**Background**

A plant operator runs its own handling robots and repairs their joints itself. It needs a housed strain wave gear reducer, size 20, ratio 80, between a joint's servomotor and the driven arm. A worn unit stops a robot, so life and repair count for more than the lowest price. This is a middle-priced product.

**Goals**

- Hold 10 kg at 400 mm continuously (40 Nm); take repeated peaks of 82 Nm and a momentary 120 Nm in a collision.
- Take a 3,000 N push on the output face, 30 mm off its axis, with no other bearing in the joint.
- Run for 10,000 hours at 40 Nm and 2,000 rpm input, from a 200 W motor.
- Backlash at the output of 1 arcmin at most.
- Keep its grease in every position, and dust and splashes out, once installed.
- Let the input-side bearing and the output seal be changed without opening the output bearing.

**Constraints**

- At most 55 mm long and 1.8 kg.
- The host's seat takes a 90 mm square flange, an 85 mm pilot and four M8 bolts on a 105 mm circle.
- The driven part has a 24 mm pilot, up to 8 mm long, and eight M4 screws on a 45 mm circle.
- The motor adapter has a 60 mm pilot bore and four M4 screws on a 74 mm circle.
- The motor-side shaft is 12 mm, with a 4 mm key to DIN 6885. Its first 14 mm inside the reducer is a 16 mm shoulder. Its free end, 38 mm inside, needs radial support. It can take thrust.
- The robot's cables pass outside the joint.
- 1,500 a year, made by a precision machining shop. Its finest gear hob is module 0.3, and it can grind only round or flat surfaces.

## Design

## What the joint asks for

The 10 kg load gives 10 × 9.81 × 0.4 = 39 Nm. The push gives a tilting moment of 3,000 × 0.03 = 90 Nm together with its thrust. At an assumed efficiency of 70%, the input needs 40 / (80 × 0.7) = 0.71 Nm. At 2,000 rpm that is 150 W. The 82 Nm peak needs 1.5 Nm, and the collision 2.1 Nm.

The gear can be driven backwards, so a joint that holds up a weight needs a brake on the host's motor. That brake no longer holds the arm once the wave generator is drawn out for repair. A repair sheet must therefore be packed with each reducer, which isn't in the model yet. It must start at the arm: with any load that it can't put down, it is rested on a stand or hung from a hoist before the motor is unbolted. It stays there until the motor is bolted back and its brake holds.

## Fitting gear and bearing into 55 mm

| Choice | Taken | Alternative, and why it loses |
|---|---|---|
| Flexible gear | Cup with a 32 mm central boss | A hat shape, with an outward diaphragm just as wide and M3 heads outside it, needs 49.6 + 17 + 11 = 77.6 mm. That leaves 3.7 mm a side within the 85 mm pilot, too little for a wall and its screws. Its open centre has no use here, as the shaft fills it. |
| Output bearing | One row of crossed rollers | Two 60 × 78 × 10 ball bearings in front of the cup end at 27 + 20 = 47 mm. The seal and the proud face bring this to 55 mm, before any shoulder or retainer. |
| Cam drive | Floating cross-slide coupling | On a rigid hub, a shaft 0.05 mm off centre shifts the flanks by 0.05 × tan 24° = 0.022 mm. Their intended preload is at most 0.005 mm. |

From the rear come ring gear, base and housing. The cup stands inside them, and the rollers lie at 36 mm. The output face is at 49 mm, 1 mm proud of the housing.

## Teeth from a module 0.3 hob

Two teeth of difference at ratio 80 give 160 on the cup and 162 in the ring. At module 0.3 the cup's reference circle is 48 mm, smaller than the 49 mm bearing inside it. The teeth are therefore shifted outward to a 51.2 mm tip. A standard hob would leave them almost pointed, so its own teeth must be ground 0.2 mm thinner.

The cam lifts the cup 0.29 mm. At the lobes, over the bearing's balls, the teeth mesh 25.89 − 25.45 = 0.44 mm deep. Between them, the tips clear by 25.45 − 25.31 = 0.14 mm.

The cup bends into a cone. Its lift falls by 0.29 × 4 / 20.5 = 0.06 mm over half the 8 mm toothed band. The teeth are cut 0.08 mm deeper at the mouth and 0.05 mm shallower at the inner end, to spread contact along the face.

The shop cannot grind an oval, so the cam is finish-milled. Cams are sorted into grades 0.005 mm of lift apart, worth 0.6 arcmin each, and matched to the gauged cup, ring and bearing.

## A cup that bends twice each input turn

The wall is 0.3 mm thick. The diaphragm thins from 0.5 mm at the boss to 0.25 mm at 40 mm diameter, which spreads the bending. Its highest torsional shear is at that 40 mm circle: 82,000 / (2π × 20² × 0.25) = 131 MPa, and 191 MPa at 120 Nm. I estimate about 140 MPa of bending on top. Tempered 42CrMo4 is tough enough and can still be hobbed.

Running off centre adds bending, so three ground spigots align cup and ring. Their bores are H5, and no spigot has more than 0.026 mm of play.

## Joints that must not slip

An M3 screw at 2.3 Nm gives about 2.3 / (0.2 × 0.003) = 3.8 kN. An M4 at 4.8 Nm gives 6 kN.

- **Cup boss:** twelve M3 on a 26.5 mm circle hold 12 × 3.8 × 13.25 × 0.12 = 73 Nm on plain steel, which is too little. A diamond-coated shim, at a friction of 0.4, raises this to 240 Nm. M4 heads on that circle would reach in to a radius of 9.75 mm and hit the 10 mm radius hub.
- **Output flange:** eight M4 hold 122 Nm plain, with almost no margin. A second shim gives about 400 Nm.
- **Ring to base:** twelve M3 on a 74 mm circle hold about 200 Nm plain.

Each joint has a spigot to centre it and one pin to clock it.

## One raceway for push and tilt

There are 36 rollers, 5 mm in diameter, on a 66 mm circle. The housing is the outer race. The inner race is split between the output flange and a disc behind it, so the rollers can be loaded.

Half the rollers carry each direction. The tilt gives 4 × 90 / (18 × 0.066) = 303 N axially on the worst roller, and the thrust 167 N. At 45° that makes 665 N on 3.7 mm of flank. Contact pressure is 0.418 × √(665 × 206,000 / (3.7 × 2.5)) = 1,600 MPa. Hardened bearing steel takes about 4,000 MPa statically.

## Input side

The cam floats 0.3 mm around a keyed hub. At 2.1 Nm each coupling lug carries 2,140 / (2 × 12.15) = 88 N, or 12 MPa on its side. Two set screws lock the hub to the shaft, which takes the thrust. A 6901 bearing supports the shaft's end; the hub stops 0.3 mm short of it.

## Pieces and how they are made

At 1,500 a year, round pieces come from bar and tube. Only the square base earns a casting pattern, and only the 54,000 separators a mould.

| Piece | Material | Process | What it asks of the shape |
|---|---|---|---|
| Base | Ductile iron | Sand-cast, machined | Both bores ground in one holding |
| Circular spline | Ductile iron | Turned, broached, spigot ground | Straight teeth, open at both ends |
| Housing | 100Cr6 | Turned, hardened, ground | Slit at the raceway's root for the wheel |
| Output flange, inner race | 100Cr6 | Turned, hardened, ground | Open raceway flanks |
| Flexspline | 42CrMo4 | Turned, hobbed, spigot ground | Teeth cut while the wall is 3 mm thick |
| Clamp ring | C45 | Turned, drilled | Rounded rim under the diaphragm |
| Cam | C45 | Turned blank, milled | Ellipse reached from behind |
| Coupling disc | C45 | Turned, milled, ground | Lugs and cheeks on opposite faces |
| Input hub | C45 | Turned, milled, broached | Keyway open at both ends |
| Separator | PA6 | Injection-moulded | Gate on a clipped corner |

The rollers, flexible bearing, centre bearing, 60 × 72 × 7 lip seal, two O-rings, circlips, shims, pins and screws are bought. There are no cables or hoses.

## Building it, and opening it again

1. Lay the inner race, with its pins and shim, on a ledge in the housing. Load rollers and separators from the front.
2. Close with the output flange. Its screws lift the race clear of the ledge. Add the centre bearing, circlip and seal.
3. From behind, fit the boss shim, cup, clamp ring and boss screws, then the base with its pins and O-rings.
4. Push in the wave generator: hub, disc, cam and flexible bearing. Slide the ring gear over the oval cup, turning the input until the teeth line up, and tighten the housing screws.

For repair, the arm is propped or hung first. The wave generator then draws out at the rear. It measures 49.6 mm over its lobes, and the ring's bore is 50.9 mm. It is locked on the host's shaft outside the reducer, then pushed back in, turning slowly. The free cup's tips would overlap the ring's by (51.2 − 50.9) / 2 = 0.15 mm, so the ring holds the cup slightly oval, and the lobes must enter along its long axis. The seal comes out at the front once the driven part is off. Two M4 jacking holes push the base off its seat.

## Check against the brief

| Target | Verdict |
|---|---|
| Ratio 80, size 20 | Met: 160 / 2 = 80, with teeth on about 51 mm |
| 40 and 82 Nm | To be tested. The joints hold; cup fatigue safety at 82 Nm is an estimated 1.45, or 1.3 at the limit of centring |
| 120 Nm momentary | To be tested for tooth skipping. The narrowest joint is the driven part's own: eight M4 hold 130 Nm plain, only 8% over on an assumed friction. This stays open: the buyer must be asked to fit a diamond-coated shim there too |
| 3,000 N at 30 mm | Met, 1,600 MPa in the raceway |
| 10,000 hours | To be tested. I estimate 16,000 with bearing grooves of 0.505 ball diameters, but 7,000 at 0.51; the supplier must confirm the groove |
| 200 W motor | To be tested: 150 W at the assumed efficiency |
| 1 arcmin backlash | To be tested on each matched set |
| Grease and dirt | To be tested. The driven part and motor adapter must close the open centre and rear |
| Repair access | To be tested. Seal and wave generator come out with the output bearing closed, but the wave generator must go back into a cup that the ring holds oval. The flexible bearing is bonded to its cam, so the two are changed together |
| 55 mm long | Met, 49 mm |
| 1.8 kg | Met. The pieces come to 0.91 + 0.46 + 0.10, about 1.5 kg |
| Host, load, adapter and shaft interfaces | Met. Host: 90 mm square, 85 mm pilot, four 9 mm holes on 105 mm. Load: 24 mm bore, 9 mm deep, eight M4 on 45 mm. Adapter: 60 mm boss, four M4 on 74 mm. Shaft: 12 mm bore, 4 mm keyway, 16.5 mm mouth 15 mm deep, and a bearing at 32.8 to 38.8 mm for the end at 38 mm |
| Middle price | Not costed |

Two more points stay open. A replacement wave generator must be ordered by its cam grade, so each reducer needs that grade marked on it. The wave generator is also not held in the reducer until it is locked on the host's shaft, so it needs a retainer for transport. Neither mark nor retainer is in the model yet.

design.py (build123d, millimetres) builds the pieces and their assembly, and ends with product, the parts list, where each made piece names the folder of its shop programs. Its other words: bodies: what moves as one, the first standing still; joins: how the copies of a body hold; joints: a tree, each at 0 in the pose drawn; flexible: thin and springy; couples: gears, screws, belts and cables; order: each copy with the way it comes from, and how far; show: about six seconds of the product at work; stands: false if it is held, hung or bolted down; mounted: what a wall, door or bench holds; hosted: borne by the machine named in part_of; bends: pressed aside as the other moves; part_of: the larger machine; yearly: how many are made in a year; spec: the ratings, loads, sizes and flows of such a product; tools: tool points with their payload; tolerances: datums, sizes and fits that matter, by piece.

FILE: design.py
"""Housed strain wave reducer, size 20, ratio 80, on a 90 mm square flange.

The host's input shaft turns the hub and, through an Oldham disc, an elliptical cam. The cam's thin ball
bearing presses the toothed mouth of a steel cup into the fixed circular spline at two places. The cup has
two teeth fewer, so it creeps backward, and turns the output flange in its crossed roller bearing.
"""

import math

from build123d import *


# Edges and fits
BREAK, LEAD_IN, CHAMFER, FILLET = 0.3, 0.5, 1, 0.5
PILOT_PLAY = 0.01  # off the diameter of each ground spigot; the three between cup and ring have close bands of their own
SEAT_RUNOUT = 0.01  # of those spigots and their bores
BALL_PLAY = 0.02
SLIDE_PLAY = 0.04
GAP = 0.1  # between faces that must not bear

# Screws and dowels; a screw is (thread, pitch, head diameter, key). All screws are class 12.9: M3 at 2.3 N m, M4 at 4.8 N m.
M3, M4 = (3, 0.5, 5.5, 2.5), (4, 0.7, 7, 3)
M3_CLOSE, M3_CLEAR, M4_CLEAR = 3.2, 3.4, 4.5
COUNTERSINK = 0.3  # a side, at each tapped mouth
# Each bolted joint is centred by its spigot, and clocked by one pin that is pressed down to a flat floor and stands free in the other piece.
DOWEL_D, DOWEL_L, DOWEL_CORE, DOWEL_PRESS, DOWEL_SLIP = 3, 8, 2.9, 2.98, 3.1
DOWEL_SEAT, DOWEL_DEPTH = 4, 4.5  # depths of the tight and the free hole
FOIL_T = 0.2  # diamond-coated friction shims: at a friction of 0.4, the cup's boss holds 240 N m and the flange 400
DRILL_POINT = 140

# Gear set. Over the balls the teeth mesh 0.44 deep, and their flanks are lightly preloaded along the whole band.
RATIO = 80
CUP_TEETH, RING_TEETH = 2 * RATIO, 2 * RATIO + 2
MODULE, PRESSURE_ANGLE = 0.3, 14.5
CUP_SHIFT, RING_SHIFT, THICKENING = 4.6, 4.57, 0.2  # a hob ground that much thinner leaves the cup's teeth full at their tips
LOBE = 0.29  # how far the cam lifts the cup over the balls
# The cup bends as a cone. Its teeth are cut deeper toward the mouth and shallower toward the band's inner end, so that the whole face bears.
MOUTH_TAPER, INNER_TAPER = 0.08, 0.05  # on the radius, against the teeth over the balls
CUP_TIP_D, RING_TIP_D, RING_ROOT_D = 51.2, 50.9, 52
TIP_RELIEF = 0.07  # off each flank at the ring's tips, so that the cup's pass them under load too
FLANK_RELIEF, FLANK_RELIEF_D = 0.015, 51  # where that lead-in meets the working flank

OUTPUT_ANGLE, INPUT_ANGLE = -24, 72
RING_PHASE = (2 * INPUT_ANGLE + CUP_TEETH * OUTPUT_ANGLE) % 360 / RING_TEETH

# Circular spline; its rear boss is the pilot for the host's motor adapter
RING_D, RING_T, RING_BOSS_D, RING_BOSS_H, RING_PILOT_H = 82, 6, 60, 5, 3
RING_TEETH_H, RING_BORE = 9, 56
CASE_CIRCLE, CASE_SCREWS, CASE_SCREW_L = 74, 12, 20
CASE_CBORE_D, CASE_CBORE_DEPTH = 6, 3.5
CASE_DOWEL_ANGLE, ADAPTER_ANGLE = 15, 45  # both on the screws' circle

# Base
SQUARE, ACROSS_CORNERS, PLATE_T = 90, 120, 10
MOUNT_CIRCLE, MOUNT_D = 105, 9  # clearance for the host's M8 bolts
JACK_CIRCLE, JACK_ANGLE = 102, 125
PILOT_D, BASE_H = 85, 22  # h7 in the host's bore
RELIEF_W, RELIEF_DEPTH = 2, 0.3
BASE_BORE, SEAT_D, SEAT_DEPTH = 64, 80, 9
POCKET_D, POCKET_Z, POCKET_H = 68, 4, 6.5  # grease pocket and run-out behind the ring's seat
O_RING_D, CORD = 67, 1
GLAND_W, GLAND_DEPTH = 1.5, 0.75
GLAND_D = O_RING_D + 2 * CORD  # outer wall

# Housing and seal
HOUSING_D, HOUSING_H = 83, 24
SEAL_BORE, SEAL_D, SEAL_W = 60, 72, 7
SEAL_FACE_BORE = 62.6
# While the rollers are loaded, the inner race lies on a ledge and is centred by a guide; closed, it runs clear of both.
LEDGE_D, LEDGE_T, GUIDE_H, LOADING_PLAY = 62, 1.5, 1.2, 0.2
CASE_THREAD, CASE_DRILLED = 5.5, 7.5

# Crossed roller bearing
ROLLER_D, ROLLER_L, ROLLERS, ROLLER_CIRCLE = 5, 4.8, 36, 66  # the races are gauged before loading, and the rollers' grade sets the preload
RACE_GAP, RACE_RELIEF = 0.5, 0.8  # each race off the roller circle; width of the slit at each root
RACE_RELIEF_D = 74
SEPARATOR_W, SEPARATOR_H, SEPARATOR_WEB, SEPARATOR_HOLE = 4.7, 2, 0.7, 1.6
SEPARATOR_FLAT = 2.5  # from its centre to the clipped corner, where the gate's vestige stands clear of the raceway
ROLLER_STEP = 360 / ROLLERS
SEAT_TILT = ROLLER_STEP / 2 / math.sqrt(2)  # of a roller's axis against the separator beside it
VEE = ROLLER_D / math.sqrt(2)  # from a roller's centre to the root of either groove
VEE_MOUTH = VEE - RACE_GAP  # half the height of a groove at its mouth
OUTER_LAND_D, INNER_LAND_D = ROLLER_CIRCLE + 2 * RACE_GAP, ROLLER_CIRCLE - 2 * RACE_GAP
GUIDE_D = INNER_LAND_D + LOADING_PLAY
OUTER_ROOT_D, INNER_ROOT_D = ROLLER_CIRCLE + 2 * VEE - RACE_RELIEF, ROLLER_CIRCLE - 2 * VEE + RACE_RELIEF

# Centre bearing 6901 and its circlip to DIN 472
CENTRE_BORE, CENTRE_D, CENTRE_W = 12, 24, 6
CENTRE_RING, CENTRE_BALL, CENTRE_BALLS, CENTRE_BALL_ANGLE = 1.8, 3.2, 10, 22
CENTRE_CIRCLE = (CENTRE_BORE + CENTRE_D) / 2
CLIP_T, CLIP_GROOVE_W, CLIP_B = 1.2, 1.3, 2.6
BORE_GROOVE_D, BORE_CLIP_ANGLE = 25.2, 123

# Output flange
FACE_PROUD, PILOT_DEPTH = 1, 9
BORE_GROOVE_Z = CENTRE_W - FOIL_T
FLANGE_H = PILOT_DEPTH + CLIP_T + BORE_GROOVE_Z
LOAD_CIRCLE, LOAD_HOLES = 45, 8
LOAD_THREAD, LOAD_DRILLED = 7, 9.5
OUTER_CIRCLE, INNER_CIRCLE = 47, 38
CBORE_D, CBORE_DEPTH, DEEP_CBORE_DEPTH, CBORE_BREAK = 8, 5.5, 11.5, 0.2
FLANGE_SCREW_L, DEEP_SCREW_L = 16, 10
SPIGOT_D, FLANGE_DOWEL_CIRCLE = 54, 35

# Inner race
RACE_D, RACE_FLOOR, RACE_STEP = 56, 5.8, 4

# Flexspline and clamp ring. The diaphragm thins outward from the boss, which spreads its bending: 140 MPa at most.
CUP_BORE, CUP_WALL, CUP_H = 49, 0.3, 26.5
BAND_H, BAND_TAPER, MOUTH_LEAD = 8, 2.5, 0.1
DIAPHRAGM_ROOT, DIAPHRAGM, DIAPHRAGM_D, CUP_FILLET, BOSS_FILLET = 0.5, 0.25, 40, 2, 1
BOSS_D, BOSS_BORE, BOSS_T = 32, 19, 2
BOSS_PILOT_D, BOSS_PILOT_H, BOSS_RECESS = 21, 2.5, 1  # its spigot in the inner race, and the recess for the clamp ring's
BOSS_CIRCLE, BOSS_PLACES, BOSS_SCREW_L = 26.5, 13, 10  # twelve screws and the pin
CLAMP_T, CLAMP_EDGE = 3, 1
CLAMP_H = CLAMP_T + BOSS_RECESS - GAP

# Wave generator
WAVE_BORE, WAVE_W, WAVE_RING, WAVE_BALL, WAVE_BALLS = 37, 8, 1.4, 4, 23
WAVE_CIRCLE = (WAVE_BORE + CUP_BORE) / 2
CAM_RIM_D, CAM_RIM_H, CAM_RECESS_D, CAM_REAR_D, CAM_REAR_DEPTH = 39, 1, 32, 30, 3
CAM_PLAY = 0.02  # for retaining compound; it all comes off the minor axis, so that the lobes give their full lift
CAM_AXES = WAVE_BORE / 2 + LOBE, WAVE_BORE / 2 - LOBE - CAM_PLAY
CAM_GRADE = 0.005  # of lift from grade to grade, or 0.6 arcmin of backlash; each set gets the cam that its gauged cup, ring and bearing ask for
FLOAT = 0.3  # how far the coupling lets the cam move off the hub's axis
DISC_D, DISC_T, LUG_W, LUG_H = 28, 1.5, 4, 2
SLOT_L, SLOT_DEPTH, SLOT_CORNER = 31.5, 2.2, 1.75
HUB_D, HUB_NOSE_D, HUB_FLANGE_T, HUB_FLATS = 20, 18, 2.2, 21
KEY_W, KEY_DEPTH = 4, 1.8  # DIN 6885 keyway for the host's 12 mm input shaft
HUB_MOUTH_D, HUB_MOUTH_DEPTH = 16.5, 15  # clears that shaft's shoulder
HUB_COLLAR_H, SET_SCREW_Z, SET_SCREW_L, SET_SCREW_ANGLES = 21, 18, 4, (135, 225)  # two M3 lock the hub on the shaft
NOSE_GAP = 0.3  # to the centre bearing, which takes no thrust
HUB_GROOVE_D, SHIM_T = 19, 0.5  # circlip to DIN 471; the DIN 988 shim sets the coupling's end play
FLOAT_BORE = HUB_D + 2 * FLOAT

# Heights above the rear face
Z_BASE = RING_BOSS_H + RING_T
Z_HOUSING = Z_BASE + BASE_H - SEAT_DEPTH
Z_RIM = Z_HOUSING + HOUSING_H
Z_SEAL = Z_RIM - SEAL_W
Z_FACE = Z_RIM + FACE_PROUD
Z_FLANGE = Z_FACE - FLANGE_H
Z_CENTRE = Z_FLANGE - FOIL_T
Z_ROLLERS = 36
Z_RACE = Z_CENTRE - RACE_FLOOR
Z_BOSS = Z_RACE - FOIL_T
Z_CUP = Z_BOSS - CUP_H
Z_CLAMP = Z_BOSS - BOSS_T - CLAMP_T
Z_CAM = Z_CUP
Z_DISC = Z_CAM + WAVE_W
Z_SHIM = Z_CAM + CAM_REAR_DEPTH - SHIM_T

# The same heights on the pieces that they cross; the hub stands flush with the rear face.
HOUSING_VEE, FLANGE_VEE, RACE_VEE = Z_ROLLERS - Z_HOUSING, Z_ROLLERS - Z_FLANGE, Z_ROLLERS - Z_RACE
RING_H = Z_BASE + RING_PILOT_H
LEDGE_TOP = Z_RACE + RACE_STEP - LOADING_PLAY - Z_HOUSING
COLLAR_TOP = Z_SEAL - LEAD_IN - Z_FLANGE
RACE_H = RACE_VEE - RACE_RELIEF / 2
HUB_H = Z_CENTRE - NOSE_GAP
HUB_SHOULDER = Z_DISC + DISC_T + SLIDE_PLAY
HUB_GROOVE_TOP = Z_SHIM


def on_circle(diameter, count, start=0):
    """Evenly spaced places (x, y), the first at the angle start."""
    angles = [math.radians(start + 360 * k / count) for k in range(count)]
    return [(diameter / 2 * math.cos(a), diameter / 2 * math.sin(a)) for a in angles]


MOUNT_AT = on_circle(MOUNT_CIRCLE, 4, 45)
JACK_AT = on_circle(JACK_CIRCLE, 2, JACK_ANGLE)
CASE_AT = on_circle(CASE_CIRCLE, CASE_SCREWS)
RING_DOWEL_AT, CASE_DOWEL_AT = on_circle(CASE_CIRCLE, 1, CASE_DOWEL_ANGLE + 180), on_circle(CASE_CIRCLE, 1, CASE_DOWEL_ANGLE)
ADAPTER_AT = on_circle(CASE_CIRCLE, 4, ADAPTER_ANGLE)
LOAD_AT = on_circle(LOAD_CIRCLE, LOAD_HOLES, 180 / LOAD_HOLES)
SHALLOW_AT = on_circle(OUTER_CIRCLE, 4) + on_circle(INNER_CIRCLE, 2, 135)
DEEP_AT = on_circle(INNER_CIRCLE, 2, 45)
FLANGE_DOWEL_AT = on_circle(FLANGE_DOWEL_CIRCLE, 1, 90)
BOSS_DOWEL_AT = on_circle(BOSS_CIRCLE, 1)
BOSS_AT = on_circle(BOSS_CIRCLE, BOSS_PLACES)[1:]

ON_FLOOR = (Align.CENTER, Align.CENTER, Align.MIN)
FLIP = Rot(180, 0, 0)


def at(z, angle=0, place=(0, 0)):
    """A place on a link that stands turned by angle about the main axis."""
    return Rot(0, 0, angle) * Pos(*place, z)


def roller_place(k):
    """Even rollers lean in at the top, odd ones out."""
    return at(Z_ROLLERS, k * ROLLER_STEP, (ROLLER_CIRCLE / 2, 0)) * Rot(0, 45 if k % 2 else -45, 0)


def separator_place(k):
    """Midway between roller k and the next."""
    radius = ROLLER_CIRCLE / 2 * math.cos(math.radians(ROLLER_STEP / 2))
    return at(Z_ROLLERS, (k + 0.5) * ROLLER_STEP, (radius, 0)) * Rot(-90, 0, 0) * Rot(0, 0, 90 if k % 2 else 0)


def set_screw_place(angle):
    """On the hub's collar, looking outward."""
    return at(SET_SCREW_Z, angle, (HUB_D / 2, 0)) * Rot(0, 90, 0)


def section(*corners):
    """The half section of a round piece, from its corners (diameter, height); a third number rounds that corner."""
    with BuildSketch(Plane.XZ, mode=Mode.PRIVATE) as half:
        Polygon(*[(d / 2, z) for d, z, *_ in corners], align=None)
        for d, z, radius in (corner for corner in corners if len(corner) == 3):
            fillet(half.vertices().sort_by_distance((d / 2, z, 0))[0], radius)
    return half.sketch


def top(height, places):
    """Places on a face that looks up."""
    return Locations(*[Pos(x, y, height) for x, y in places])


def under(height, places):
    """Places on a face that looks down."""
    return Locations(*[Pos(x, y, height) * FLIP for x, y in places])


def blind_hole(d, depth, core=None, core_depth=None, mouth=COUNTERSINK):
    """The room of a chamfered blind hole that ends in the drill's point; a tapped one goes on at its core size."""
    core, core_depth = core or d, core_depth or depth
    point = core / 2 / math.tan(math.radians(DRILL_POINT / 2))
    below = [(core, -depth), (core, -core_depth)] if core < d else []
    with BuildPart(mode=Mode.PRIVATE) as room:
        revolve(section((0, 0), (d + 2 * mouth, 0), (d, -mouth), (d, -depth), *below, (0, -core_depth - point)), Axis.Z)
    return room.part


def dowel_seat():
    """The room of a reamed hole with a flat floor; the pin's lead stands in the drilled end."""
    reamed = DOWEL_SEAT - LEAD_IN
    with BuildPart(mode=Mode.PRIVATE) as room:
        revolve(section((0, 0), (DOWEL_PRESS + 2 * COUNTERSINK, 0), (DOWEL_PRESS, -COUNTERSINK), (DOWEL_PRESS, -reamed), (DOWEL_CORE, -reamed),
                        (DOWEL_CORE, -DOWEL_SEAT), (0, -DOWEL_SEAT)), Axis.Z)
    return room.part


def half_tooth(teeth, d, shift):
    """Half the angle that an involute tooth, or a gap of a ring gear, takes up at the diameter d."""
    pressure = math.radians(PRESSURE_ANGLE)
    at_d = math.acos(MODULE * teeth * math.cos(pressure) / d)
    return math.degrees((math.pi / 2 + 2 * shift * math.tan(pressure) + THICKENING / MODULE) / teeth + math.tan(pressure) - pressure - math.tan(at_d) + at_d)


def gaps(flank, count=1, phase=0):
    """The corners of evenly spaced tooth gaps, from one flank (diameter, half angle). So small an involute is straight within 0.003."""
    corners = [on_circle(d, count, phase + side * half) for side in (-1, 1) for d, half in flank[::-side]]
    return [corner for gap in zip(*corners) for corner in gap]


def cup_gap(taper):
    """A tooth gap of the cup, cut with the hob that much further out than over the balls."""
    shift = CUP_SHIFT + taper / MODULE
    root_d = MODULE * (CUP_TEETH - 2.5 + 2 * shift)
    return gaps([(d, 180 / CUP_TEETH - half_tooth(CUP_TEETH, d, shift)) for d in (root_d, RING_TIP_D, CUP_TIP_D + 2 * GAP)])


def lobed(diameter):
    """The half axes of a circle as the cam bends it."""
    return diameter / 2 + LOBE, diameter / 2 - LOBE


RING_FLANK = [(d, half_tooth(RING_TEETH, d, RING_SHIFT) + math.degrees(2 * relief / d))
              for d, relief in ((RING_TIP_D - SLIDE_PLAY, TIP_RELIEF), (FLANK_RELIEF_D, FLANK_RELIEF), (CUP_TIP_D, 0), (RING_ROOT_D, 0))]
RING_GAPS = gaps(RING_FLANK, RING_TEETH, RING_PHASE)
WAVE_BALL_AT = [(x * lobed(WAVE_CIRCLE)[0], y * lobed(WAVE_CIRCLE)[1]) for x, y in on_circle(2, WAVE_BALLS)]
CENTRE_BALL_AT = on_circle(CENTRE_CIRCLE, CENTRE_BALLS)


def make_base():
    with BuildPart() as base:
        with BuildSketch():
            Rectangle(SQUARE, SQUARE)
            Rectangle(ACROSS_CORNERS, ACROSS_CORNERS, rotation=45, mode=Mode.INTERSECT)
        extrude(amount=PLATE_T)
        chamfer(base.edges().filter_by(Plane.XY), BREAK)
        neck = PILOT_D - 2 * RELIEF_DEPTH
        revolve(section((0, PLATE_T), (neck, PLATE_T), (neck, PLATE_T + RELIEF_W), (PILOT_D, PLATE_T + RELIEF_W),
                        (PILOT_D, BASE_H - CHAMFER), (PILOT_D - 2 * CHAMFER, BASE_H), (0, BASE_H)), Axis.Z)
        # Seats of the circular spline and the housing
        floor = BASE_H - SEAT_DEPTH
        revolve(section((0, 0), (BASE_BORE + 2 * BREAK, 0), (BASE_BORE, BREAK), (BASE_BORE, POCKET_Z), (POCKET_D, POCKET_Z), (POCKET_D, POCKET_Z + POCKET_H),
                        (BASE_BORE, POCKET_Z + POCKET_H), (BASE_BORE, floor - BREAK), (BASE_BORE + 2 * BREAK, floor), (SEAT_D, floor, FILLET),
                        (SEAT_D, BASE_H - LEAD_IN), (SEAT_D + 2 * LEAD_IN, BASE_H), (0, BASE_H)), Axis.Z, mode=Mode.SUBTRACT)
        # An O-ring groove toward each of them
        with BuildSketch(Plane.XY, Plane.XY.offset(floor - GLAND_DEPTH)):
            Circle(GLAND_D / 2)
            Circle(GLAND_D / 2 - GLAND_W, mode=Mode.SUBTRACT)
        extrude(amount=GLAND_DEPTH, mode=Mode.SUBTRACT)
        for face in (top(PLATE_T, MOUNT_AT), under(0, MOUNT_AT)):
            with face:
                CounterSinkHole(MOUNT_D / 2, MOUNT_D / 2 + BREAK, PLATE_T, 90)
        with top(PLATE_T, JACK_AT):
            Hole(M4[0] / 2)
        with top(floor, CASE_AT):
            Hole(M3_CLEAR / 2, floor)
        for face in (top(floor, CASE_DOWEL_AT), under(0, RING_DOWEL_AT)):
            with face:
                add(dowel_seat(), mode=Mode.SUBTRACT)
    return base.part


def make_housing():
    spigot, shoulder, seal_seat = SEAT_D - PILOT_PLAY, SEAT_DEPTH + GAP, HOUSING_H - SEAL_W
    guide_top = LEDGE_TOP + GUIDE_H
    with BuildPart() as housing:
        revolve(section((BASE_BORE + 2 * BREAK, 0), (spigot - 2 * LEAD_IN, 0), (spigot, LEAD_IN), (spigot, shoulder, FILLET), (HOUSING_D, shoulder),
                        (HOUSING_D, HOUSING_H - CHAMFER), (HOUSING_D - 2 * CHAMFER, HOUSING_H),
                        (SEAL_D + 2 * BREAK, HOUSING_H), (SEAL_D, HOUSING_H - LEAD_IN), (SEAL_D, seal_seat, FILLET), (OUTER_LAND_D, seal_seat),
                        (OUTER_LAND_D, guide_top + (OUTER_LAND_D - GUIDE_D) / 2), (GUIDE_D, guide_top), (GUIDE_D, LEDGE_TOP),
                        (LEDGE_D, LEDGE_TOP), (LEDGE_D, LEDGE_TOP - LEDGE_T), (BASE_BORE, LEDGE_TOP - LEDGE_T), (BASE_BORE, BREAK)), Axis.Z)
        # Outer raceway, with a slit at its root for the grinding wheel
        low, high = HOUSING_VEE - RACE_RELIEF / 2, HOUSING_VEE + RACE_RELIEF / 2
        revolve(section((OUTER_LAND_D, HOUSING_VEE - VEE_MOUTH), (OUTER_ROOT_D, low), (RACE_RELIEF_D, low), (RACE_RELIEF_D, high), (OUTER_ROOT_D, high),
                        (OUTER_LAND_D, HOUSING_VEE + VEE_MOUTH)), Axis.Z, mode=Mode.SUBTRACT)
        with under(0, CASE_AT):
            add(blind_hole(M3[0], CASE_THREAD, M3[0] - M3[1], CASE_DRILLED), mode=Mode.SUBTRACT)
        with under(0, CASE_DOWEL_AT):
            add(blind_hole(DOWEL_SLIP, DOWEL_DEPTH), mode=Mode.SUBTRACT)
    return housing.part


def make_output_flange():
    spigot, split = SPIGOT_D - PILOT_PLAY, FLANGE_VEE + RACE_RELIEF / 2
    with BuildPart() as flange:
        # Spigot, upper flank of the inner raceway, seal track and pilot bore
        revolve(section((CENTRE_D + 2 * BREAK, 0), (spigot - 2 * LEAD_IN, 0), (spigot, LEAD_IN), (spigot, split, FILLET), (INNER_ROOT_D, split),
                        (INNER_LAND_D, FLANGE_VEE + VEE_MOUTH), (INNER_LAND_D, COLLAR_TOP), (SEAL_BORE, COLLAR_TOP, FILLET),
                        (SEAL_BORE, FLANGE_H - LEAD_IN), (SEAL_BORE - 2 * LEAD_IN, FLANGE_H),
                        (CENTRE_D + 2 * BREAK, FLANGE_H), (CENTRE_D, FLANGE_H - BREAK), (CENTRE_D, BREAK)), Axis.Z)
        with Locations((0, 0, BORE_GROOVE_Z)):
            Cylinder(BORE_GROOVE_D / 2, CLIP_GROOVE_W, align=ON_FLOOR, mode=Mode.SUBTRACT)
        for places, depth in ((SHALLOW_AT, CBORE_DEPTH), (DEEP_AT, DEEP_CBORE_DEPTH)):
            with top(FLANGE_H, places):
                CounterBoreHole(M4_CLEAR / 2, CBORE_D / 2, depth)
                CounterSinkHole(CBORE_D / 2, CBORE_D / 2 + CBORE_BREAK, CHAMFER, 90)
        with top(FLANGE_H, LOAD_AT):
            add(blind_hole(M4[0], LOAD_THREAD, M4[0] - M4[1], LOAD_DRILLED), mode=Mode.SUBTRACT)
        with under(0, FLANGE_DOWEL_AT):
            add(blind_hole(DOWEL_SLIP, DOWEL_DEPTH), mode=Mode.SUBTRACT)
    return flange.part


def make_inner_race():
    with BuildPart() as race:
        # Lower flank of the inner raceway, the recess for the flange's spigot and the bore for the cup's
        revolve(section((BOSS_PILOT_D + 2 * BREAK, 0), (RACE_D - 2 * BREAK, 0), (RACE_D, BREAK), (RACE_D, RACE_STEP, FILLET),
                        (INNER_LAND_D - 2 * BREAK, RACE_STEP), (INNER_LAND_D, RACE_STEP + BREAK),
                        (INNER_LAND_D, RACE_VEE - VEE_MOUTH), (INNER_ROOT_D, RACE_H), (SPIGOT_D + 2 * BREAK, RACE_H), (SPIGOT_D, RACE_H - BREAK),
                        (SPIGOT_D, RACE_FLOOR, FILLET), (BOSS_PILOT_D, RACE_FLOOR), (BOSS_PILOT_D, BREAK)), Axis.Z)
        for places, d in ((SHALLOW_AT + DEEP_AT, M4[0]), (BOSS_AT, M3[0])):
            with under(0, places):
                CounterSinkHole(d / 2, d / 2 + COUNTERSINK, RACE_FLOOR, 90)
        for face in (top(RACE_FLOOR, FLANGE_DOWEL_AT), under(0, BOSS_DOWEL_AT)):
            with face:
                add(dowel_seat(), mode=Mode.SUBTRACT)
    return race.part


def make_flexspline():
    """Drawn round, as it is cut. In place, the cam bends it out at the lobes, and in by as much between, where its teeth pass under the ring's."""
    wall_d, floor, pilot, end = CUP_BORE + 2 * CUP_WALL, CUP_H - BOSS_T, BOSS_PILOT_D - PILOT_PLAY, CUP_H + BOSS_PILOT_H
    with BuildPart(mode=Mode.PRIVATE) as gap:
        for z, taper in ((0, -MOUTH_TAPER), (BAND_H / 2, 0), (BAND_H + BAND_TAPER, INNER_TAPER * (1 + 2 * BAND_TAPER / BAND_H))):
            with BuildSketch(Plane.XY.offset(z)):
                Polygon(*cup_gap(taper), align=None)
        loft(ruled=True)
    with BuildPart() as cup:
        # The tips fall toward the band's inner end, where the lift is least.
        revolve(section((CUP_BORE + 2 * MOUTH_LEAD, 0), (CUP_TIP_D - 2 * BREAK, 0), (CUP_TIP_D, BREAK), (CUP_TIP_D, BAND_H / 2), (RING_TIP_D, BAND_H),
                        (wall_d, BAND_H + BAND_TAPER), (wall_d, floor + DIAPHRAGM, CUP_FILLET + CUP_WALL), (DIAPHRAGM_D, floor + DIAPHRAGM),
                        (BOSS_D, floor + DIAPHRAGM_ROOT, BOSS_FILLET), (BOSS_D, CUP_H), (pilot, CUP_H), (pilot, end - BREAK), (pilot - 2 * BREAK, end),
                        (BOSS_BORE, end), (BOSS_BORE, floor + BOSS_RECESS), (BOSS_PILOT_D, floor + BOSS_RECESS), (BOSS_PILOT_D, floor + BREAK),
                        (BOSS_PILOT_D + 2 * BREAK, floor), (CUP_BORE, floor, CUP_FILLET), (CUP_BORE, BREAK)), Axis.Z)
        with top(CUP_H, BOSS_AT):
            Hole(M3_CLOSE / 2, BOSS_T)
        with top(CUP_H, BOSS_DOWEL_AT):
            CounterSinkHole(DOWEL_SLIP / 2, DOWEL_SLIP / 2 + COUNTERSINK, BOSS_T, 90)
        with PolarLocations(0, CUP_TEETH, 180 / CUP_TEETH):
            add(gap.part, mode=Mode.SUBTRACT)
    return cup.part


def make_clamp_ring():
    """Its rim is round where the diaphragm flexes over it."""
    spigot = BOSS_PILOT_D - SLIDE_PLAY
    with BuildPart() as ring:
        revolve(section((BOSS_BORE + 2 * BREAK, 0), (BOSS_D, 0), (BOSS_D, CLAMP_T, CLAMP_EDGE), (spigot, CLAMP_T), (spigot, CLAMP_H - BREAK),
                        (spigot - 2 * BREAK, CLAMP_H), (BOSS_BORE, CLAMP_H), (BOSS_BORE, BREAK)), Axis.Z)
        with top(CLAMP_T, BOSS_AT):
            Hole(M3_CLOSE / 2, CLAMP_T)
        with top(CLAMP_T, BOSS_DOWEL_AT):
            CounterSinkHole(DOWEL_SLIP / 2, DOWEL_SLIP / 2 + COUNTERSINK, CLAMP_T, 90)
    return ring.part


def make_circular_spline():
    pilot = BASE_BORE - PILOT_PLAY
    with BuildPart() as ring:
        revolve(section((RING_TIP_D + 2 * LEAD_IN, 0), (RING_BOSS_D - 2 * LEAD_IN, 0), (RING_BOSS_D, LEAD_IN), (RING_BOSS_D, RING_BOSS_H),
                        (RING_D - 2 * BREAK, RING_BOSS_H), (RING_D, RING_BOSS_H + BREAK), (RING_D, Z_BASE), (pilot, Z_BASE),
                        (pilot, RING_H - LEAD_IN), (pilot - 2 * LEAD_IN, RING_H), (RING_BORE, RING_H), (RING_BORE, RING_TEETH_H, FILLET),
                        (RING_TIP_D + 2 * LEAD_IN, RING_TEETH_H), (RING_TIP_D, RING_TEETH_H - LEAD_IN), (RING_TIP_D, LEAD_IN)), Axis.Z)
        with under(RING_BOSS_H, CASE_AT):
            CounterBoreHole(M3_CLEAR / 2, CASE_CBORE_D / 2, CASE_CBORE_DEPTH, RING_T)
        with under(RING_BOSS_H, ADAPTER_AT):
            CounterSinkHole(M4[0] / 2, M4[0] / 2 + COUNTERSINK, RING_T, 90)
        with top(Z_BASE, RING_DOWEL_AT):
            CounterSinkHole(DOWEL_SLIP / 2, DOWEL_SLIP / 2 + COUNTERSINK, RING_T, 90)
        with BuildSketch():
            Polygon(*RING_GAPS, align=None)
        extrude(amount=RING_TEETH_H, mode=Mode.SUBTRACT)
    return ring.part


def make_cam():
    height = WAVE_W + CAM_RIM_H
    with BuildPart() as cam:
        with BuildSketch():
            Ellipse(*CAM_AXES)
        extrude(amount=WAVE_W)
        chamfer(cam.edges().sort_by(Axis.Z)[0], BREAK)
        with Locations((0, 0, WAVE_W)):
            Cylinder(CAM_RIM_D / 2, CAM_RIM_H, align=ON_FLOOR)
        revolve(section((0, 0), (CAM_REAR_D, 0), (CAM_REAR_D, CAM_REAR_DEPTH), (FLOAT_BORE, CAM_REAR_DEPTH), (FLOAT_BORE, WAVE_W - BREAK),
                        (FLOAT_BORE + 2 * BREAK, WAVE_W), (CAM_RECESS_D, WAVE_W), (CAM_RECESS_D, height), (0, height)), Axis.Z, mode=Mode.SUBTRACT)
        # The drive slot lies along the minor axis, where the cam carries no load
        with BuildSketch(Plane.XY.offset(WAVE_W)):
            RectangleRounded(LUG_W + SLIDE_PLAY, SLOT_L, SLOT_CORNER)
        extrude(amount=-SLOT_DEPTH, mode=Mode.SUBTRACT)
    return cam.part


def make_coupling_disc():
    """Its lugs slide along y in the cam's slot, and the hub's flats along x between its cheeks."""
    height = DISC_T + LUG_H
    with BuildPart() as disc:
        revolve(section((FLOAT_BORE, -LUG_H), (DISC_D, -LUG_H), (DISC_D, height - BREAK), (DISC_D - 2 * BREAK, height),
                        (FLOAT_BORE + 2 * CHAMFER, height), (FLOAT_BORE, height - CHAMFER)), Axis.Z)
        with BuildSketch():
            Rectangle(2 * DISC_D, 2 * DISC_D)
            Rectangle(LUG_W, 2 * DISC_D, mode=Mode.SUBTRACT)
        extrude(amount=-LUG_H, mode=Mode.SUBTRACT)
        with BuildSketch(Plane.XY.offset(DISC_T)):
            Rectangle(2 * DISC_D, HUB_FLATS + SLIDE_PLAY)
        extrude(amount=LUG_H, mode=Mode.SUBTRACT)
    return disc.part


def make_input_hub():
    flange_top, groove = HUB_SHOULDER + HUB_FLANGE_T, HUB_GROOVE_TOP - CLIP_GROOVE_W
    with BuildPart() as hub:
        revolve(section((HUB_MOUTH_D, 0), (HUB_D - 2 * BREAK, 0), (HUB_D, BREAK), (HUB_D, groove), (HUB_GROOVE_D, groove),
                        (HUB_GROOVE_D, HUB_GROOVE_TOP), (HUB_D, HUB_GROOVE_TOP), (HUB_D, HUB_SHOULDER), (DISC_D, HUB_SHOULDER), (DISC_D, flange_top),
                        (HUB_D, flange_top, FILLET), (HUB_D, HUB_COLLAR_H - LEAD_IN), (HUB_D - 2 * LEAD_IN, HUB_COLLAR_H), (HUB_NOSE_D, HUB_COLLAR_H),
                        (HUB_NOSE_D, HUB_H - LEAD_IN), (HUB_NOSE_D - 2 * LEAD_IN, HUB_H), (CENTRE_BORE, HUB_H),
                        (CENTRE_BORE, HUB_MOUTH_DEPTH + LEAD_IN), (CENTRE_BORE + 2 * LEAD_IN, HUB_MOUTH_DEPTH), (HUB_MOUTH_D, HUB_MOUTH_DEPTH)), Axis.Z)
        with BuildSketch(Plane.XY.offset(HUB_SHOULDER)):
            Rectangle(2 * DISC_D, 2 * DISC_D)
            Rectangle(2 * DISC_D, HUB_FLATS, mode=Mode.SUBTRACT)
        extrude(amount=HUB_FLANGE_T, mode=Mode.SUBTRACT)
        with BuildSketch():
            Rectangle(CENTRE_BORE / 2 + KEY_DEPTH, KEY_W, align=(Align.MIN, Align.CENTER))
        extrude(amount=HUB_H, mode=Mode.SUBTRACT)
        with Locations(*map(set_screw_place, SET_SCREW_ANGLES)):
            Hole(M3[0] / 2, HUB_D / 2)
    return hub.part


def make_separator():
    """A square pad that fills the raceway's section, with a grease hole and a seat for a roller on each face.
    Each seat falls both ways from the middle by the rollers' tilt, so that one pad fits every place in the ring."""
    reach = (ROLLER_D + SEPARATOR_WEB) / 2
    with BuildPart() as separator:
        with BuildSketch():
            RectangleRounded(SEPARATOR_W, SEPARATOR_W, LEAD_IN, rotation=-45)
            Circle(SEPARATOR_HOLE / 2, mode=Mode.SUBTRACT)
            with Locations((SEPARATOR_FLAT, 0)):
                Rectangle(SEPARATOR_W, SEPARATOR_W, align=(Align.MIN, Align.CENTER), mode=Mode.SUBTRACT)
        extrude(amount=SEPARATOR_H / 2, both=True)
        for lean in (90 - SEAT_TILT, 90 + SEAT_TILT):
            with Locations(at(reach, -45) * Rot(0, lean, 0), at(-reach, -45) * Rot(lean, 0, 0)):
                Cylinder(ROLLER_D / 2, 2 * SEPARATOR_W, mode=Mode.SUBTRACT)
    return separator.part


# Bought parts

def make_roller():
    with BuildPart() as roller:
        Cylinder(ROLLER_D / 2, ROLLER_L)
        chamfer(roller.edges().filter_by(GeomType.CIRCLE), BREAK)
    return roller.part


def make_lip_seal():
    """Its closed face is up. Under it are a dust lip, and the main lip with its garter spring."""
    case, lip_z, spring, squeeze = 1.4, 2, 1.4, 0.2
    with BuildPart() as seal:
        revolve(section((SEAL_D - 2 * case, 0), (SEAL_D - 2 * LEAD_IN, 0), (SEAL_D, CHAMFER), (SEAL_D, SEAL_W - BREAK), (SEAL_D - 2 * BREAK, SEAL_W),
                        (SEAL_FACE_BORE, SEAL_W), (SEAL_FACE_BORE - LEAD_IN, SEAL_W - case), (SEAL_BORE, SEAL_W - CHAMFER), (SEAL_BORE, SEAL_W - case),
                        (SEAL_BORE + case, SEAL_W - 2 * case), (SEAL_BORE - squeeze, lip_z), (SEAL_BORE + case, CHAMFER), (SEAL_FACE_BORE, CHAMFER),
                        (SEAL_FACE_BORE, lip_z + spring), (SEAL_FACE_BORE + case, SEAL_W - case), (SEAL_D - 2 * case, SEAL_W - case)), Axis.Z)
        with Locations((0, 0, lip_z)):
            Torus((SEAL_FACE_BORE + spring / 2) / 2, spring / 2)
    return seal.part


def make_o_ring():
    with BuildPart() as ring:
        Torus((O_RING_D + CORD) / 2, CORD / 2)
    return ring.part


def centre_ring(bore, outside):
    with BuildPart() as ring:
        Cylinder(outside / 2, CENTRE_W, align=ON_FLOOR)
        Hole(bore / 2)
        chamfer(ring.edges().filter_by(GeomType.CIRCLE), GAP)
        with Locations((0, 0, CENTRE_W / 2)):
            Torus(CENTRE_CIRCLE / 2, CENTRE_BALL / 2 + BALL_PLAY, mode=Mode.SUBTRACT)
    return ring.part


def make_centre_inner_ring():
    return centre_ring(CENTRE_BORE, CENTRE_BORE + 2 * CENTRE_RING)


def make_centre_outer_ring():
    return centre_ring(CENTRE_D - 2 * CENTRE_RING, CENTRE_D)


def ball(diameter):
    with BuildPart() as sphere:
        Sphere(diameter / 2)
    return sphere.part


def make_centre_cage():
    """Two steel ribbons that arch over each ball."""
    strip_w, strip_t = 1.2, 0.25
    with BuildPart() as cage:
        Cylinder((CENTRE_CIRCLE + strip_w) / 2, 2 * strip_t)
        Hole((CENTRE_CIRCLE - strip_w) / 2)
        with PolarLocations(CENTRE_CIRCLE / 2, CENTRE_BALLS):
            Cylinder(CENTRE_BALL / 2 + strip_t, strip_w, rotation=(0, 90, 0))
            Cylinder((CENTRE_BALL + SLIDE_PLAY) / 2, CENTRE_BALL, rotation=(0, 90, 0), mode=Mode.SUBTRACT)
    return cage.part


def make_wave_inner_ring():
    """As the cam bends it."""
    long, short = lobed(WAVE_CIRCLE)
    with BuildPart() as ring:
        with BuildSketch():
            Ellipse(*lobed(WAVE_BORE + 2 * WAVE_RING))
            Ellipse(*lobed(WAVE_BORE), mode=Mode.SUBTRACT)
        extrude(amount=WAVE_W)
        with BuildLine(Plane.XY.offset(WAVE_W / 2)) as track:
            EllipticalCenterArc((0, 0), long, short, 0, arc_size=360)
        with BuildSketch(Plane(origin=(long, 0, WAVE_W / 2), x_dir=(0, 0, 1), z_dir=(0, 1, 0))):
            Circle(WAVE_BALL / 2 + BALL_PLAY)
        sweep(path=track.line, mode=Mode.SUBTRACT)
    return ring.part


def make_wave_outer_ring():
    """Drawn round, like the cup that it goes round with; the balls bend both."""
    with BuildPart() as ring:
        Cylinder(CUP_BORE / 2, WAVE_W, align=ON_FLOOR)
        Hole(CUP_BORE / 2 - WAVE_RING)
        chamfer(ring.edges().filter_by(GeomType.CIRCLE), BREAK)
        with Locations((0, 0, WAVE_W / 2)):
            Torus(WAVE_CIRCLE / 2, WAVE_BALL / 2 + BALL_PLAY, mode=Mode.SUBTRACT)
    return ring.part


def make_wave_cage():
    """A nylon crown, open to the rear, whose pockets snap over the balls."""
    cage_w, cage_h, claw = 1.6, 4, 1
    with BuildPart() as cage:
        with BuildSketch(Plane.XY.offset(-claw)):
            Ellipse(*lobed(WAVE_CIRCLE + cage_w))
            Ellipse(*lobed(WAVE_CIRCLE - cage_w), mode=Mode.SUBTRACT)
        extrude(amount=cage_h)
        with top(0, WAVE_BALL_AT):
            Sphere((WAVE_BALL + SLIDE_PLAY) / 2, mode=Mode.SUBTRACT)
    return cage.part


def circlip(groove_d, way, half_gap, eye_d):
    """A circlip with its gap on +x. It grows from its groove inward (way -1) or outward (way 1), and tapers toward its eyes."""
    taper, eye_wall = 0.3, 1
    free_r, eye_r = groove_d / 2 + way * (CLIP_B - taper), groove_d / 2 + way * (eye_d / 2 + eye_wall + GAP)
    with BuildPart() as clip:
        with BuildSketch():
            for centre, radius, mode in zip((0, -way * taper)[::-way], (groove_d / 2, free_r)[::-way], (Mode.ADD, Mode.SUBTRACT)):
                with Locations((centre, 0)):
                    Circle(radius, mode=mode)
            spread = groove_d * math.tan(math.radians(half_gap))
            Polygon((0, 0), (groove_d, -spread), (groove_d, spread), align=None, mode=Mode.SUBTRACT)
            with PolarLocations(eye_r, 2, -half_gap, 2 * half_gap, endpoint=True):
                Circle(eye_d / 2 + eye_wall)
                Circle(eye_d / 2, mode=Mode.SUBTRACT)
        extrude(amount=CLIP_T)
    return clip.part


def make_bore_circlip():
    return circlip(BORE_GROOVE_D, -1, 27, 1.2)


def make_hub_circlip():
    return circlip(HUB_GROOVE_D, 1, 15, 2)


def make_shim():
    with BuildPart() as shim:
        Cylinder(DISC_D / 2, SHIM_T, align=ON_FLOOR)
        Hole((HUB_D + GAP) / 2)
    return shim.part


def friction_shim(outside, bore, screws, screw_hole, dowel):
    with BuildPart() as shim:
        Cylinder(outside / 2, FOIL_T, align=ON_FLOOR)
        Hole(bore / 2)
        for places, d in ((screws, screw_hole), (dowel, DOWEL_SLIP)):
            with top(FOIL_T, places):
                Hole(d / 2)
    return shim.part


def make_boss_shim():
    return friction_shim(BOSS_D, BOSS_PILOT_D + LEAD_IN, BOSS_AT, M3_CLEAR, BOSS_DOWEL_AT)


def make_flange_shim():
    return friction_shim(SPIGOT_D - 2 * FILLET, CENTRE_D + CHAMFER, SHALLOW_AT + DEEP_AT, M4_CLEAR, FLANGE_DOWEL_AT)


def cap_screw(size, length):
    """ISO 4762; its origin is under the head."""
    d, _, head, key = size
    with BuildPart() as screw:
        revolve(section((0, -length), (0.76 * d, -length), (d, 0.12 * d - length), (d, 0), (head, 0), (head, 0.9 * d), (0.9 * head, d), (0, d)), Axis.Z)
        with BuildSketch(Plane.XY.offset(d)):
            RegularPolygon(key / 2, 6, major_radius=False)
        extrude(amount=-0.55 * d, mode=Mode.SUBTRACT)
        revolve(section((0, d), (1.25 * key, d), (0, d - 0.45 * key)), Axis.Z, mode=Mode.SUBTRACT)
    return screw.part


def make_set_screw():
    """ISO 4026; its origin is on its top face."""
    d, point, key, socket = M3[0], 2, 1.5, 2
    with BuildPart() as screw:
        revolve(section((0, -SET_SCREW_L), (point, -SET_SCREW_L), (d, (d - point) / 2 - SET_SCREW_L), (d, 0), (0, 0)), Axis.Z)
        with BuildSketch():
            RegularPolygon(key / 2, 6, major_radius=False)
        extrude(amount=-socket, mode=Mode.SUBTRACT)
    return screw.part


def make_dowel():
    """ISO 8734, m6, with a lead at each end."""
    end = DOWEL_D - BREAK
    with BuildPart() as pin:
        revolve(section((0, 0), (end, 0), (DOWEL_D, LEAD_IN), (DOWEL_D, DOWEL_L - LEAD_IN), (end, DOWEL_L), (0, DOWEL_L)), Axis.Z)
    return pin.part

if __name__ == "__main__":
    roller, separator, o_ring = make_roller(), make_separator(), make_o_ring()
    case_screw, boss_screw = cap_screw(M3, CASE_SCREW_L), cap_screw(M3, BOSS_SCREW_L)
    flange_screw, deep_screw = cap_screw(M4, FLANGE_SCREW_L), cap_screw(M4, DEEP_SCREW_L)
    dowel, set_screw = make_dowel(), make_set_screw()
    centre_ball, wave_ball = ball(CENTRE_BALL), ball(WAVE_BALL)
    assembly = Compound(children=[
        at(Z_BASE) * make_base(),  # Base-1
        at(0) * make_circular_spline(),  # Circular spline-1
        at(Z_HOUSING) * make_housing(),  # Housing-1
        at(Z_SEAL) * make_lip_seal(),  # Lip seal-1
        at(Z_BASE + GLAND_DEPTH / 2) * o_ring,  # O-ring-1
        at(Z_HOUSING - GLAND_DEPTH / 2) * o_ring,  # O-ring-2
        *[at(RING_BOSS_H + CASE_CBORE_DEPTH, 0, p) * FLIP * case_screw for p in CASE_AT],  # Housing screw
        at(Z_BASE + DOWEL_SEAT, 0, *RING_DOWEL_AT) * FLIP * dowel,  # Housing dowel-1
        at(Z_HOUSING - DOWEL_SEAT, 0, *CASE_DOWEL_AT) * dowel,  # Housing dowel-2
        *[roller_place(k) * roller for k in range(ROLLERS)],  # Roller
        *[separator_place(k) * separator for k in range(ROLLERS)],  # Separator
        at(Z_FLANGE, OUTPUT_ANGLE) * make_output_flange(),  # Output flange-1
        at(Z_RACE, OUTPUT_ANGLE) * make_inner_race(),  # Inner race-1
        *[at(Z_FACE - CBORE_DEPTH, OUTPUT_ANGLE, p) * flange_screw for p in SHALLOW_AT],  # Flange screw
        *[at(Z_FACE - DEEP_CBORE_DEPTH, OUTPUT_ANGLE, p) * deep_screw for p in DEEP_AT],  # Deep screw
        at(Z_CENTRE - DOWEL_SEAT, OUTPUT_ANGLE, *FLANGE_DOWEL_AT) * dowel,  # Flange dowel-1
        at(Z_CENTRE, OUTPUT_ANGLE) * make_flange_shim(),  # Flange shim-1
        at(Z_BOSS, OUTPUT_ANGLE) * make_boss_shim(),  # Boss shim-1
        at(Z_CUP, OUTPUT_ANGLE) * make_flexspline(),  # Flexspline-1
        at(Z_CLAMP, OUTPUT_ANGLE) * make_clamp_ring(),  # Clamp ring-1
        *[at(Z_CLAMP, OUTPUT_ANGLE, p) * FLIP * boss_screw for p in BOSS_AT],  # Boss screw
        at(Z_RACE + DOWEL_SEAT, OUTPUT_ANGLE, *BOSS_DOWEL_AT) * FLIP * dowel,  # Boss dowel-1
        at(Z_CENTRE) * make_centre_outer_ring(),  # Centre bearing outer ring-1
        *[at(Z_CENTRE + CENTRE_W / 2, CENTRE_BALL_ANGLE, p) * centre_ball for p in CENTRE_BALL_AT],  # Centre bearing ball
        at(Z_CENTRE + CENTRE_W / 2, CENTRE_BALL_ANGLE) * make_centre_cage(),  # Centre bearing cage-1
        at(Z_CENTRE) * make_centre_inner_ring(),  # Centre bearing inner ring-1
        at(Z_CENTRE + CENTRE_W, BORE_CLIP_ANGLE) * make_bore_circlip(),  # Bore circlip-1
        at(0, INPUT_ANGLE) * make_input_hub(),  # Input hub-1
        *[set_screw_place(INPUT_ANGLE + angle) * set_screw for angle in SET_SCREW_ANGLES],  # Set screw
        at(Z_DISC, INPUT_ANGLE) * make_coupling_disc(),  # Coupling disc-1
        at(Z_CAM, INPUT_ANGLE) * make_cam(),  # Cam-1
        at(Z_CAM, INPUT_ANGLE) * make_wave_inner_ring(),  # Wave bearing inner ring-1
        *[at(Z_CAM + WAVE_W / 2, INPUT_ANGLE, p) * wave_ball for p in WAVE_BALL_AT],  # Wave bearing ball
        at(Z_CAM + WAVE_W / 2, INPUT_ANGLE) * make_wave_cage(),  # Wave bearing cage-1
        at(Z_CAM, OUTPUT_ANGLE) * make_wave_outer_ring(),  # Wave bearing outer ring-1
        at(Z_SHIM) * make_shim(),  # Shim washer-1
        at(Z_SHIM - CLIP_T, INPUT_ANGLE) * make_hub_circlip(),  # Hub circlip-1
    ])


def copies(name, count):
    return [f"{name}-{k + 1}" for k in range(count)]


def toward(angle, outward, up, along=0):
    """A move at that angle round the main axis: out from it, up, and along the circle."""
    c, s = math.cos(math.radians(angle)), math.sin(math.radians(angle))
    return [outward * c - along * s, outward * s + along * c, up]


UP, DOWN = [0, 0, 1], [0, 0, -1]
CENTRE_BEARING = ["Centre bearing outer ring-1", "Centre bearing cage-1", *copies("Centre bearing ball", CENTRE_BALLS), "Centre bearing inner ring-1"]
WAVE_BEARING = ["Wave bearing inner ring-1", "Wave bearing cage-1", *copies("Wave bearing ball", WAVE_BALLS), "Wave bearing outer ring-1"]
CENTRE_NAME = "open ball bearing 6901, 12 x 24 x 6"
WAVE_NAME = "flexible ball bearing 37 x 49 x 8"
HARD_DOWEL = {"bought": "hardened dowel pin ISO 8734 3 x 8", "material": "bearing steel 100Cr6", "finish": "steel"}
FOIL = {"material": "spring steel", "finish": "#9a9890 steel"}

# The raceway is filled through its open upper flank: the rollers that lie across it, the separators, then the rollers that slide in endwise.
LOADING = [
    *[{"put": [f"Roller-{k + 1}"], "path": [toward(k * ROLLER_STEP, -4, 4), [0, 0, 15]]} for k in range(1, ROLLERS, 2)],
    *[{"put": [f"Separator-{k + 1}"], "path": [toward((k + 0.5) * ROLLER_STEP, 0, 0, 1 if k % 2 else -1), toward((k + 0.5) * ROLLER_STEP, -4, 4), [0, 0, 15]]} for k in range(ROLLERS)],
    *[{"put": [f"Roller-{k + 1}"], "path": [toward(k * ROLLER_STEP, -4, 4), [0, 0, 15]]} for k in range(0, ROLLERS, 2)],
]

product = {
    "name": "Strain wave gear reducer, size 20, ratio 80",
    "yearly": 1500,
    "part_of": "robot joint",
    "pieces": {
        "Base": {"folder": "base", "material": "ductile iron", "finish": "#484039 phosphated steel"},
        "Circular spline": {"folder": "circular_spline", "material": "ductile iron", "finish": "steel"},
        "Housing": {"folder": "housing", "material": "bearing steel 100Cr6", "finish": "blackened steel"},
        "Output flange": {"folder": "output_flange", "material": "bearing steel 100Cr6", "finish": "blackened steel"},
        "Inner race": {"folder": "inner_race", "material": "bearing steel 100Cr6", "finish": "steel"},
        "Flexspline": {"folder": "flexspline", "material": "alloy steel 42CrMo4", "finish": "steel", "flexible": True},
        "Clamp ring": {"folder": "clamp_ring", "material": "steel C45", "finish": "steel"},
        "Cam": {"folder": "cam", "material": "steel C45", "finish": "steel"},
        "Coupling disc": {"folder": "coupling_disc", "material": "steel C45", "finish": "#505250 phosphated steel"},
        "Input hub": {"folder": "input_hub", "material": "steel C45", "finish": "#505250 phosphated steel"},
        "Separator": {"folder": "separator", "material": "PA6", "finish": "white plastic"},
        "Roller": {"bought": "cylindrical bearing roller 5 x 4.8", "material": "bearing steel 100Cr6", "finish": "chrome"},
        "Lip seal": {"bought": "shaft seal 60 x 72 x 7, NBR", "material": "rubber NBR", "finish": "black rubber", "grams": 16},
        "O-ring": {"bought": "ORING 67x1", "material": "rubber NBR"},
        "Centre bearing outer ring": {"bought": CENTRE_NAME, "material": "bearing steel 100Cr6", "finish": "steel"},
        "Centre bearing ball": {"bought": CENTRE_NAME, "material": "bearing steel 100Cr6", "finish": "chrome"},
        "Centre bearing cage": {"bought": CENTRE_NAME, "material": "steel DC01", "finish": "steel"},
        "Centre bearing inner ring": {"bought": CENTRE_NAME, "material": "bearing steel 100Cr6", "finish": "chrome"},
        "Wave bearing inner ring": {"bought": WAVE_NAME, "material": "bearing steel 100Cr6", "finish": "steel"},
        "Wave bearing ball": {"bought": WAVE_NAME, "material": "bearing steel 100Cr6", "finish": "chrome"},
        "Wave bearing cage": {"bought": WAVE_NAME, "material": "PA6", "finish": "#c8a868 plastic"},
        "Wave bearing outer ring": {"bought": WAVE_NAME, "material": "bearing steel 100Cr6", "finish": "steel", "flexible": True},
        "Bore circlip": {"bought": "circlip DIN 472 24 x 1.2", "material": "spring steel", "finish": "blackened steel", "flexible": True},
        "Hub circlip": {"bought": "circlip DIN 471 20 x 1.2", "material": "spring steel", "finish": "blackened steel", "flexible": True},
        "Shim washer": {"bought": "shim washer DIN 988 20 x 28 x 0.5", "material": "spring steel", "finish": "steel"},
        "Boss shim": {"bought": "diamond-coated friction shim 21.5 x 32 x 0.2", **FOIL},
        "Flange shim": {"bought": "diamond-coated friction shim 25 x 53 x 0.2", **FOIL},
        # Every screw goes in with thread locker, which also seals the flange screws' through holes against the grease.
        "Housing screw": {"bought": "ISO4762 M3x20"},
        "Boss screw": {"bought": "ISO4762 M3x10"},
        "Flange screw": {"bought": "ISO4762 M4x16", "finish": "#8a8884 steel"},
        "Deep screw": {"bought": "ISO4762 M4x10", "finish": "#8a8884 steel"},
        "Set screw": {"bought": "ISO4026 M3x4"},
        "Housing dowel": HARD_DOWEL,
        "Flange dowel": HARD_DOWEL,
        "Boss dowel": HARD_DOWEL,
    },
    "bodies": {
        "frame": ["Base-1"],
        "output": ["Output flange-1", "Inner race-1", "Flexspline-1", "Clamp ring-1", "Bore circlip-1", *CENTRE_BEARING[:-1],
                   *copies("Flange screw", len(SHALLOW_AT)), *copies("Deep screw", 2), *copies("Boss screw", len(BOSS_AT)),
                   "Flange dowel-1", "Boss dowel-1", "Flange shim-1", "Boss shim-1", WAVE_BEARING[-1]],
        "input": ["Input hub-1", "Coupling disc-1", "Cam-1", "Shim washer-1", "Hub circlip-1", *copies("Set screw", 2), *WAVE_BEARING[:-1], CENTRE_BEARING[-1]],
    },
    "joins": [
        ["Lip seal-1", "Housing-1", "press"],
        ["Wave bearing inner ring-1", "Cam-1", "glue"],
        ["Bore circlip-1", "Output flange-1", "snap"],
        ["Hub circlip-1", "Input hub-1", "snap"],
        *[[pin, "Base-1", "press"] for pin in copies("Housing dowel", 2)],
        *[[pin, "Inner race-1", "press"] for pin in ("Flange dowel-1", "Boss dowel-1")],
    ],
    "joints": [
        {"name": "output", "type": "hinge", "on": "frame", "moves": "output", "at": [0, 0, Z_ROLLERS], "axis": UP},
        # The wave generator is drawn out, keyed and locked on the host's input shaft, and pushed back flush with the rear face.
        # That shaft takes its thrust, and its end slides in the centre bearing.
        {"name": "input", "type": "hinge", "on": "frame", "moves": "input", "at": [0, 0, Z_CAM + WAVE_W / 2], "axis": UP, "hosted": True},
    ],
    # The lobes roll the cup round inside the fixed circular spline: two teeth back for each turn of the input.
    "couples": [{"follows": "output", "drive": "input", "ratio": (CUP_TEETH - RING_TEETH) / CUP_TEETH, "between": ["Flexspline-1", "Circular spline-1"]}],
    "bends": [[WAVE_BEARING[-1], ball] for ball in copies("Wave bearing ball", WAVE_BALLS)],
    # The rated 40 N m hold 10 kg at 400 mm.
    "tools": [{"on": "Output flange-1", "at": [0, 0, Z_FACE], "payload_kg": 10}],
    # The host's motor adapter closes the rear, and the driven part closes the pilot bore.
    "stands": False,
    "mounted": ["Base-1"],
    "order": [
        {"put": ["Housing-1"]},
        {"group": "race", "steps": [
            {"put": ["Inner race-1"]},
            {"put": ["Flange dowel-1"], "from": UP, "travel": 10},
            {"put": ["Boss dowel-1"], "from": DOWN, "travel": 10},
            {"put": ["Flange shim-1"], "from": UP, "travel": 10}]},
        {"put": ["@race"], "from": UP, "travel": 30},
        *LOADING,
        {"put": ["Output flange-1"], "from": UP, "travel": 25},
        {"put": copies("Flange screw", len(SHALLOW_AT)) + copies("Deep screw", 2), "from": UP, "travel": 30},
        {"put": CENTRE_BEARING, "from": UP, "travel": 25},
        {"put": ["Bore circlip-1"], "from": UP, "travel": 20},
        {"put": ["Lip seal-1"], "from": UP, "travel": 15},
        {"put": ["Boss shim-1"], "from": DOWN, "travel": 10},
        {"put": ["Flexspline-1"], "from": DOWN, "travel": 15},
        {"put": ["Clamp ring-1"], "from": DOWN, "travel": 30},
        {"put": copies("Boss screw", len(BOSS_AT)), "from": DOWN, "travel": 35},
        {"group": "base", "steps": [
            {"put": ["Base-1"]},
            {"put": ["Housing dowel-1"], "from": DOWN, "travel": 10},
            {"put": ["Housing dowel-2"], "from": UP, "travel": 15},
            {"put": ["O-ring-1"], "from": DOWN, "travel": 10},
            {"put": ["O-ring-2"], "from": UP, "travel": 15}]},
        {"put": ["@base"], "from": DOWN, "travel": 40},
        {"group": "wave generator", "steps": [
            {"put": ["Input hub-1"]},
            *[{"put": [screw], "from": toward(INPUT_ANGLE + angle, 1, 0), "travel": 10} for screw, angle in zip(copies("Set screw", 2), SET_SCREW_ANGLES)],
            {"put": ["Coupling disc-1"], "from": DOWN, "travel": 20},
            {"group": "cam", "steps": [{"put": ["Cam-1"]}, {"put": WAVE_BEARING, "from": DOWN, "travel": 15}]},
            {"put": ["@cam"], "from": DOWN, "travel": 15},
            {"put": ["Shim washer-1"], "from": DOWN, "travel": 10},
            {"put": ["Hub circlip-1"], "from": DOWN, "travel": 10}]},
        {"put": ["@wave generator"], "from": DOWN, "travel": 35},
        # The ring goes over the cup once that is oval; the input is turned until the teeth line up at both lobes.
        {"put": ["Circular spline-1"], "from": DOWN, "travel": 20},
        {"put": copies("Housing screw", CASE_SCREWS), "from": DOWN, "travel": 30},
    ],
    # The three ground spigots that centre the cup in the circular spline. The cup's own keeps some play, as a pin is pressed in beside its bore.
    "tolerances": {
        "Base": {"features": [{"at": [SEAT_D / 2, 0, BASE_H - SEAT_DEPTH / 2], "size": "H5", "position": SEAT_RUNOUT},
                              {"at": [BASE_BORE / 2, 0, RING_PILOT_H / 2], "size": "H5", "position": SEAT_RUNOUT}]},
        "Housing": {"features": [{"at": [(SEAT_D - PILOT_PLAY) / 2, 0, SEAT_DEPTH / 2], "size": [0, PILOT_PLAY], "position": SEAT_RUNOUT}]},
        "Circular spline": {"features": [{"at": [(BASE_BORE - PILOT_PLAY) / 2, 0, Z_BASE + RING_PILOT_H / 2], "size": [0, PILOT_PLAY], "position": SEAT_RUNOUT}]},
        "Inner race": {"features": [{"at": [BOSS_PILOT_D / 2, 0, RACE_FLOOR / 2], "size": "H5", "position": SEAT_RUNOUT}]},
        "Flexspline": {"features": [{"at": [(BOSS_PILOT_D - PILOT_PLAY) / 2, 0, CUP_H + BOSS_PILOT_H / 2], "size": "js6"}]},
    },
    "show": [{"move": {"input": 180 * RATIO}, "seconds": 4}, {"move": {"input": 90 * RATIO}, "seconds": 2}],
    "spec": {
        "size": [SQUARE, SQUARE, Z_FACE],
        "grams": 1480,
        "mates": [["Base-1", f"PCD {MOUNT_CIRCLE}"], ["Output flange-1", f"PCD {LOAD_CIRCLE}"]],
        # The repeated peak torque, and the tilting moment of 90 N m as a force on the flange's rim
        "loads": [{"joint": "output", "newton_metres": 82}, {"on": "Output flange-1", "newtons": 3000, "way": DOWN, "at": [SEAL_BORE / 2, 0, Z_FACE]}],
    },
}
